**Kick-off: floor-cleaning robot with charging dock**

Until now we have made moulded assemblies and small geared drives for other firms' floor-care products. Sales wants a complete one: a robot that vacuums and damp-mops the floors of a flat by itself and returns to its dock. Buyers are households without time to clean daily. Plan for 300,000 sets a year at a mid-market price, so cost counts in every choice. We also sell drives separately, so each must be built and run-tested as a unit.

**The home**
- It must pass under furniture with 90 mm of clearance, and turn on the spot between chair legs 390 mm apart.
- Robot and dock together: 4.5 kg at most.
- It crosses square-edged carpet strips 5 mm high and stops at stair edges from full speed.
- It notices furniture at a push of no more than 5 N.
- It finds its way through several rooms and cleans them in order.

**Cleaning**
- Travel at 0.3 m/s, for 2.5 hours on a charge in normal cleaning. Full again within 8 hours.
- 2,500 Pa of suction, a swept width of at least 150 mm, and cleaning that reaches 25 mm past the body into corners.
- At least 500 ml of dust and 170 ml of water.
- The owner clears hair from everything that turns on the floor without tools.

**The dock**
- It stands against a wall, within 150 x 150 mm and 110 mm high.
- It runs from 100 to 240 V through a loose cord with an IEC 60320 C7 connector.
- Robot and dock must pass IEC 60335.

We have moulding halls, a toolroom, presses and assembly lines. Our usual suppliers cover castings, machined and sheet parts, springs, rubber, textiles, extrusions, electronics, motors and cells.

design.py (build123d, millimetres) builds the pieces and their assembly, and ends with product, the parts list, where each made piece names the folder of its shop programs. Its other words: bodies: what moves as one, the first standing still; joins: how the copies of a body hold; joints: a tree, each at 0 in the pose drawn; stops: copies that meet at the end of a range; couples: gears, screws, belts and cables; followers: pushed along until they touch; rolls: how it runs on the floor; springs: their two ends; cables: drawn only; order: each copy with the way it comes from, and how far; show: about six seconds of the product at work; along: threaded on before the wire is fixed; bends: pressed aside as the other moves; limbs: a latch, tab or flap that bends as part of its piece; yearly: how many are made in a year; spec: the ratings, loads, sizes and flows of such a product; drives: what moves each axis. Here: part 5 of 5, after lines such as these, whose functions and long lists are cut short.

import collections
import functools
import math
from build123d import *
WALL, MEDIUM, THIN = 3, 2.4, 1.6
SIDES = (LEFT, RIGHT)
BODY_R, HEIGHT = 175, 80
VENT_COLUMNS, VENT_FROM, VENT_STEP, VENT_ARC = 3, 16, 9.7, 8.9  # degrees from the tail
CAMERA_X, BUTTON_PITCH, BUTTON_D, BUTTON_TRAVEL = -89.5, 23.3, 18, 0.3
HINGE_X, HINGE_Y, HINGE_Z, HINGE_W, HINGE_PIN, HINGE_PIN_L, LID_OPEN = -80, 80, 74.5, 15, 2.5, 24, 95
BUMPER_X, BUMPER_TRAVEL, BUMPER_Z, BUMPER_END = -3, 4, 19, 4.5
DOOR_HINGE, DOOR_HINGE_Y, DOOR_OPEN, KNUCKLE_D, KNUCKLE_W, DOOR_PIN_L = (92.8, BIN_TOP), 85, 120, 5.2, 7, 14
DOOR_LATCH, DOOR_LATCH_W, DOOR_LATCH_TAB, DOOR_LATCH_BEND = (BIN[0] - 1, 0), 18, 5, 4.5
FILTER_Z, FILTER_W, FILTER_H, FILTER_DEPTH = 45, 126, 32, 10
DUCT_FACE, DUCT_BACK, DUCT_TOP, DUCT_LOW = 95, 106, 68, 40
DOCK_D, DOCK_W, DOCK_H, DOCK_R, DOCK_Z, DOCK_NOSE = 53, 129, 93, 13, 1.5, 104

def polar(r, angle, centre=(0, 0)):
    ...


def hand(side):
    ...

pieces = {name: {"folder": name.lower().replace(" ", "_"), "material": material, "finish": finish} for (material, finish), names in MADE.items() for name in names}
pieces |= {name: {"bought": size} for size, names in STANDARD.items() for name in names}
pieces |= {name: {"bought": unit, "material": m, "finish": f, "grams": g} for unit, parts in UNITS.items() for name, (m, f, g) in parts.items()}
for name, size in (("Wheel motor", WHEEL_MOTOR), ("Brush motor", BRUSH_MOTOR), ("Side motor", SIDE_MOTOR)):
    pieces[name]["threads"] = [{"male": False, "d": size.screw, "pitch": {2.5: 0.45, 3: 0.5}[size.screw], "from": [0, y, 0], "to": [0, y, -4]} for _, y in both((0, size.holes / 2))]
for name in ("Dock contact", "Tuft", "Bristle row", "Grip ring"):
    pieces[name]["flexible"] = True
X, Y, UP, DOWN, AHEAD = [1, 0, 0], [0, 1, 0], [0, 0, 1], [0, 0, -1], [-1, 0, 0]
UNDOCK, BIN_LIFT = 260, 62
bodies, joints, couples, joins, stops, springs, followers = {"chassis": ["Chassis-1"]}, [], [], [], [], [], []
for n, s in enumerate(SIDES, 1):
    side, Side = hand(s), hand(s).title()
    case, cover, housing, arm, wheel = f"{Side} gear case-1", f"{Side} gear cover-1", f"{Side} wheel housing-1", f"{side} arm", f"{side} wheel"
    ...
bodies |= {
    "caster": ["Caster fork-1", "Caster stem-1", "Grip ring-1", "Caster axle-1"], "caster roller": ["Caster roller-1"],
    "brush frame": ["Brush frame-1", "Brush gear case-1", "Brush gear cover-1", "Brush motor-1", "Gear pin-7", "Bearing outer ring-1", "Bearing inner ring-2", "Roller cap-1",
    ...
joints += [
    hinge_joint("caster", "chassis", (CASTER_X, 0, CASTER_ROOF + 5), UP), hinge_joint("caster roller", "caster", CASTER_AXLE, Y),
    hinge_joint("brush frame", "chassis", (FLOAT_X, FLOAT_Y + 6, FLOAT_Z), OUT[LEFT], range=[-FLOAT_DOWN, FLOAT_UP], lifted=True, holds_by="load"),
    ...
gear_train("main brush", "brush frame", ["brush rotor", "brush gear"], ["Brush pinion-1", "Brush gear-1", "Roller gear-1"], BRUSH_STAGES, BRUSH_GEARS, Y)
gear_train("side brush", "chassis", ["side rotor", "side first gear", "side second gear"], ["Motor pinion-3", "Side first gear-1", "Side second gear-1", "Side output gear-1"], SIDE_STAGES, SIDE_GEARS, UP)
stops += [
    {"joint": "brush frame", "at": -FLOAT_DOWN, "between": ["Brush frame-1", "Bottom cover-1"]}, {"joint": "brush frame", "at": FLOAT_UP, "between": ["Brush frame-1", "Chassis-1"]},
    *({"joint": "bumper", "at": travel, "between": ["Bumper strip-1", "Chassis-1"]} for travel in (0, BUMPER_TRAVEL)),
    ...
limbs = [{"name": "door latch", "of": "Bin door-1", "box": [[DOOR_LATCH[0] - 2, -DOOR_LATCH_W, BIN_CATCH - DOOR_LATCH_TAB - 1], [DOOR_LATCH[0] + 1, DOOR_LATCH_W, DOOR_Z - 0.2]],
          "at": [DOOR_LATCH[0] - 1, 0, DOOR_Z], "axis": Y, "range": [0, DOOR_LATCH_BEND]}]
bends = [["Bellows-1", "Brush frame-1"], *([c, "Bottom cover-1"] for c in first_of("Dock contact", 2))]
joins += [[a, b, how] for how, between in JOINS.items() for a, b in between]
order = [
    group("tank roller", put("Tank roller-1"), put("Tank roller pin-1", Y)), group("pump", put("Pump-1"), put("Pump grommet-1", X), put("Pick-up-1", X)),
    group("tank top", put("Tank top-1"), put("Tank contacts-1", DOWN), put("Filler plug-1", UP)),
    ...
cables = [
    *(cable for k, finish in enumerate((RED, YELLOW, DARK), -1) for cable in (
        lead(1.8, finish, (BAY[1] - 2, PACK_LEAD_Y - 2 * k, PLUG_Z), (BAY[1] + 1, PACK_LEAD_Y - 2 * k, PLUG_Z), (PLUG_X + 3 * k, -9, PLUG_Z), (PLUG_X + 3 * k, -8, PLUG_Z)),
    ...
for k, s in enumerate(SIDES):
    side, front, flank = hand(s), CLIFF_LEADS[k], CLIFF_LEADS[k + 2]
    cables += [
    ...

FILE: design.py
product = {
    "name": "Robot vacuum and mop with charging dock",
    "yearly": 300000,
    "pieces": pieces, "bodies": bodies, "joins": joins, "joints": joints, "stops": stops, "couples": couples, "followers": followers, "springs": springs, "bends": bends, "limbs": limbs,
    "drives": [  # the 12 V motors run from the pack by PWM
        *({"joint": f"{hand(s)} wheel", "by": [f"Wheel motor-{n}", f"Wheel rotor-{n}"], "rated": 0.15, "peak": 0.5, "speed": 490} for n, s in enumerate(SIDES, 1)),
        {"joint": "main brush", "by": ["Brush motor-1", "Brush rotor-1"], "rated": 0.05, "peak": 0.1, "speed": 7200},
        {"joint": "side brush", "by": ["Side motor-1", "Side rotor-1"], "rated": 0.03, "peak": 0.08, "speed": 960},
        {"joint": "blower", "by": ["Blower-1", "Impeller-1"], "rated": 0.01, "peak": 0.02, "speed": 108000},
    ],
    "rolls": {"along": AHEAD, "wheels": [["left wheel", "Tyre-1"], ["right wheel", "Tyre-2"], ["caster roller", "Caster roller-1"], ["tank roller", "Tank roller-1"]]},
    "cables": cables,
    "order": order,
    "show": [
        {"move": {"lid": LID_OPEN}, "seconds": 0.6}, {"move": {"bin": BIN_LIFT}, "seconds": 0.5}, {"move": {"door latch": DOOR_LATCH_BEND}, "seconds": 0.1}, {"move": {"bin door": DOOR_OPEN}, "seconds": 0.4},
        {"move": {"bin door": 0}, "seconds": 0.4}, {"move": {"door latch": 0}, "seconds": 0.1}, {"move": {"bin": 0}, "seconds": 0.4}, {"move": {"lid": 0}, "seconds": 0.6},
        {"move": {"power button": BUTTON_TRAVEL}, "seconds": 0.15}, {"move": {"power button": 0}, "seconds": 0.15},
        {"move": {"roll": -UNDOCK, "dock": UNDOCK, "caster": 180, "side brush": 720, "main brush": 1440, "blower": 3600}, "seconds": 1.6, "steady": True},
        {"move": {"roll": 0, "dock": 0, "caster": 360, "side brush": 1440, "main brush": 2880, "blower": 7200}, "seconds": 1.6, "steady": True},
        {"move": {"bumper": BUMPER_TRAVEL}, "seconds": 0.2}, {"move": {"bumper": 0}, "seconds": 0.2},
    ],
    "spec": {"grams": 3950, "size": [None, 350, DOCK_H], "volts": 14.4, "watts": 40, "run_hours": 2.5,
             "flows": [{"of": "air", "bar": 0.025, "in": [DUCT_FACE + 5, 0, FILTER_Z], "out": [*polar(BODY_R - WALL - 4, -VENT_FROM - 1.5 * VENT_STEP), FILTER_Z], "bore": 10}]},
}
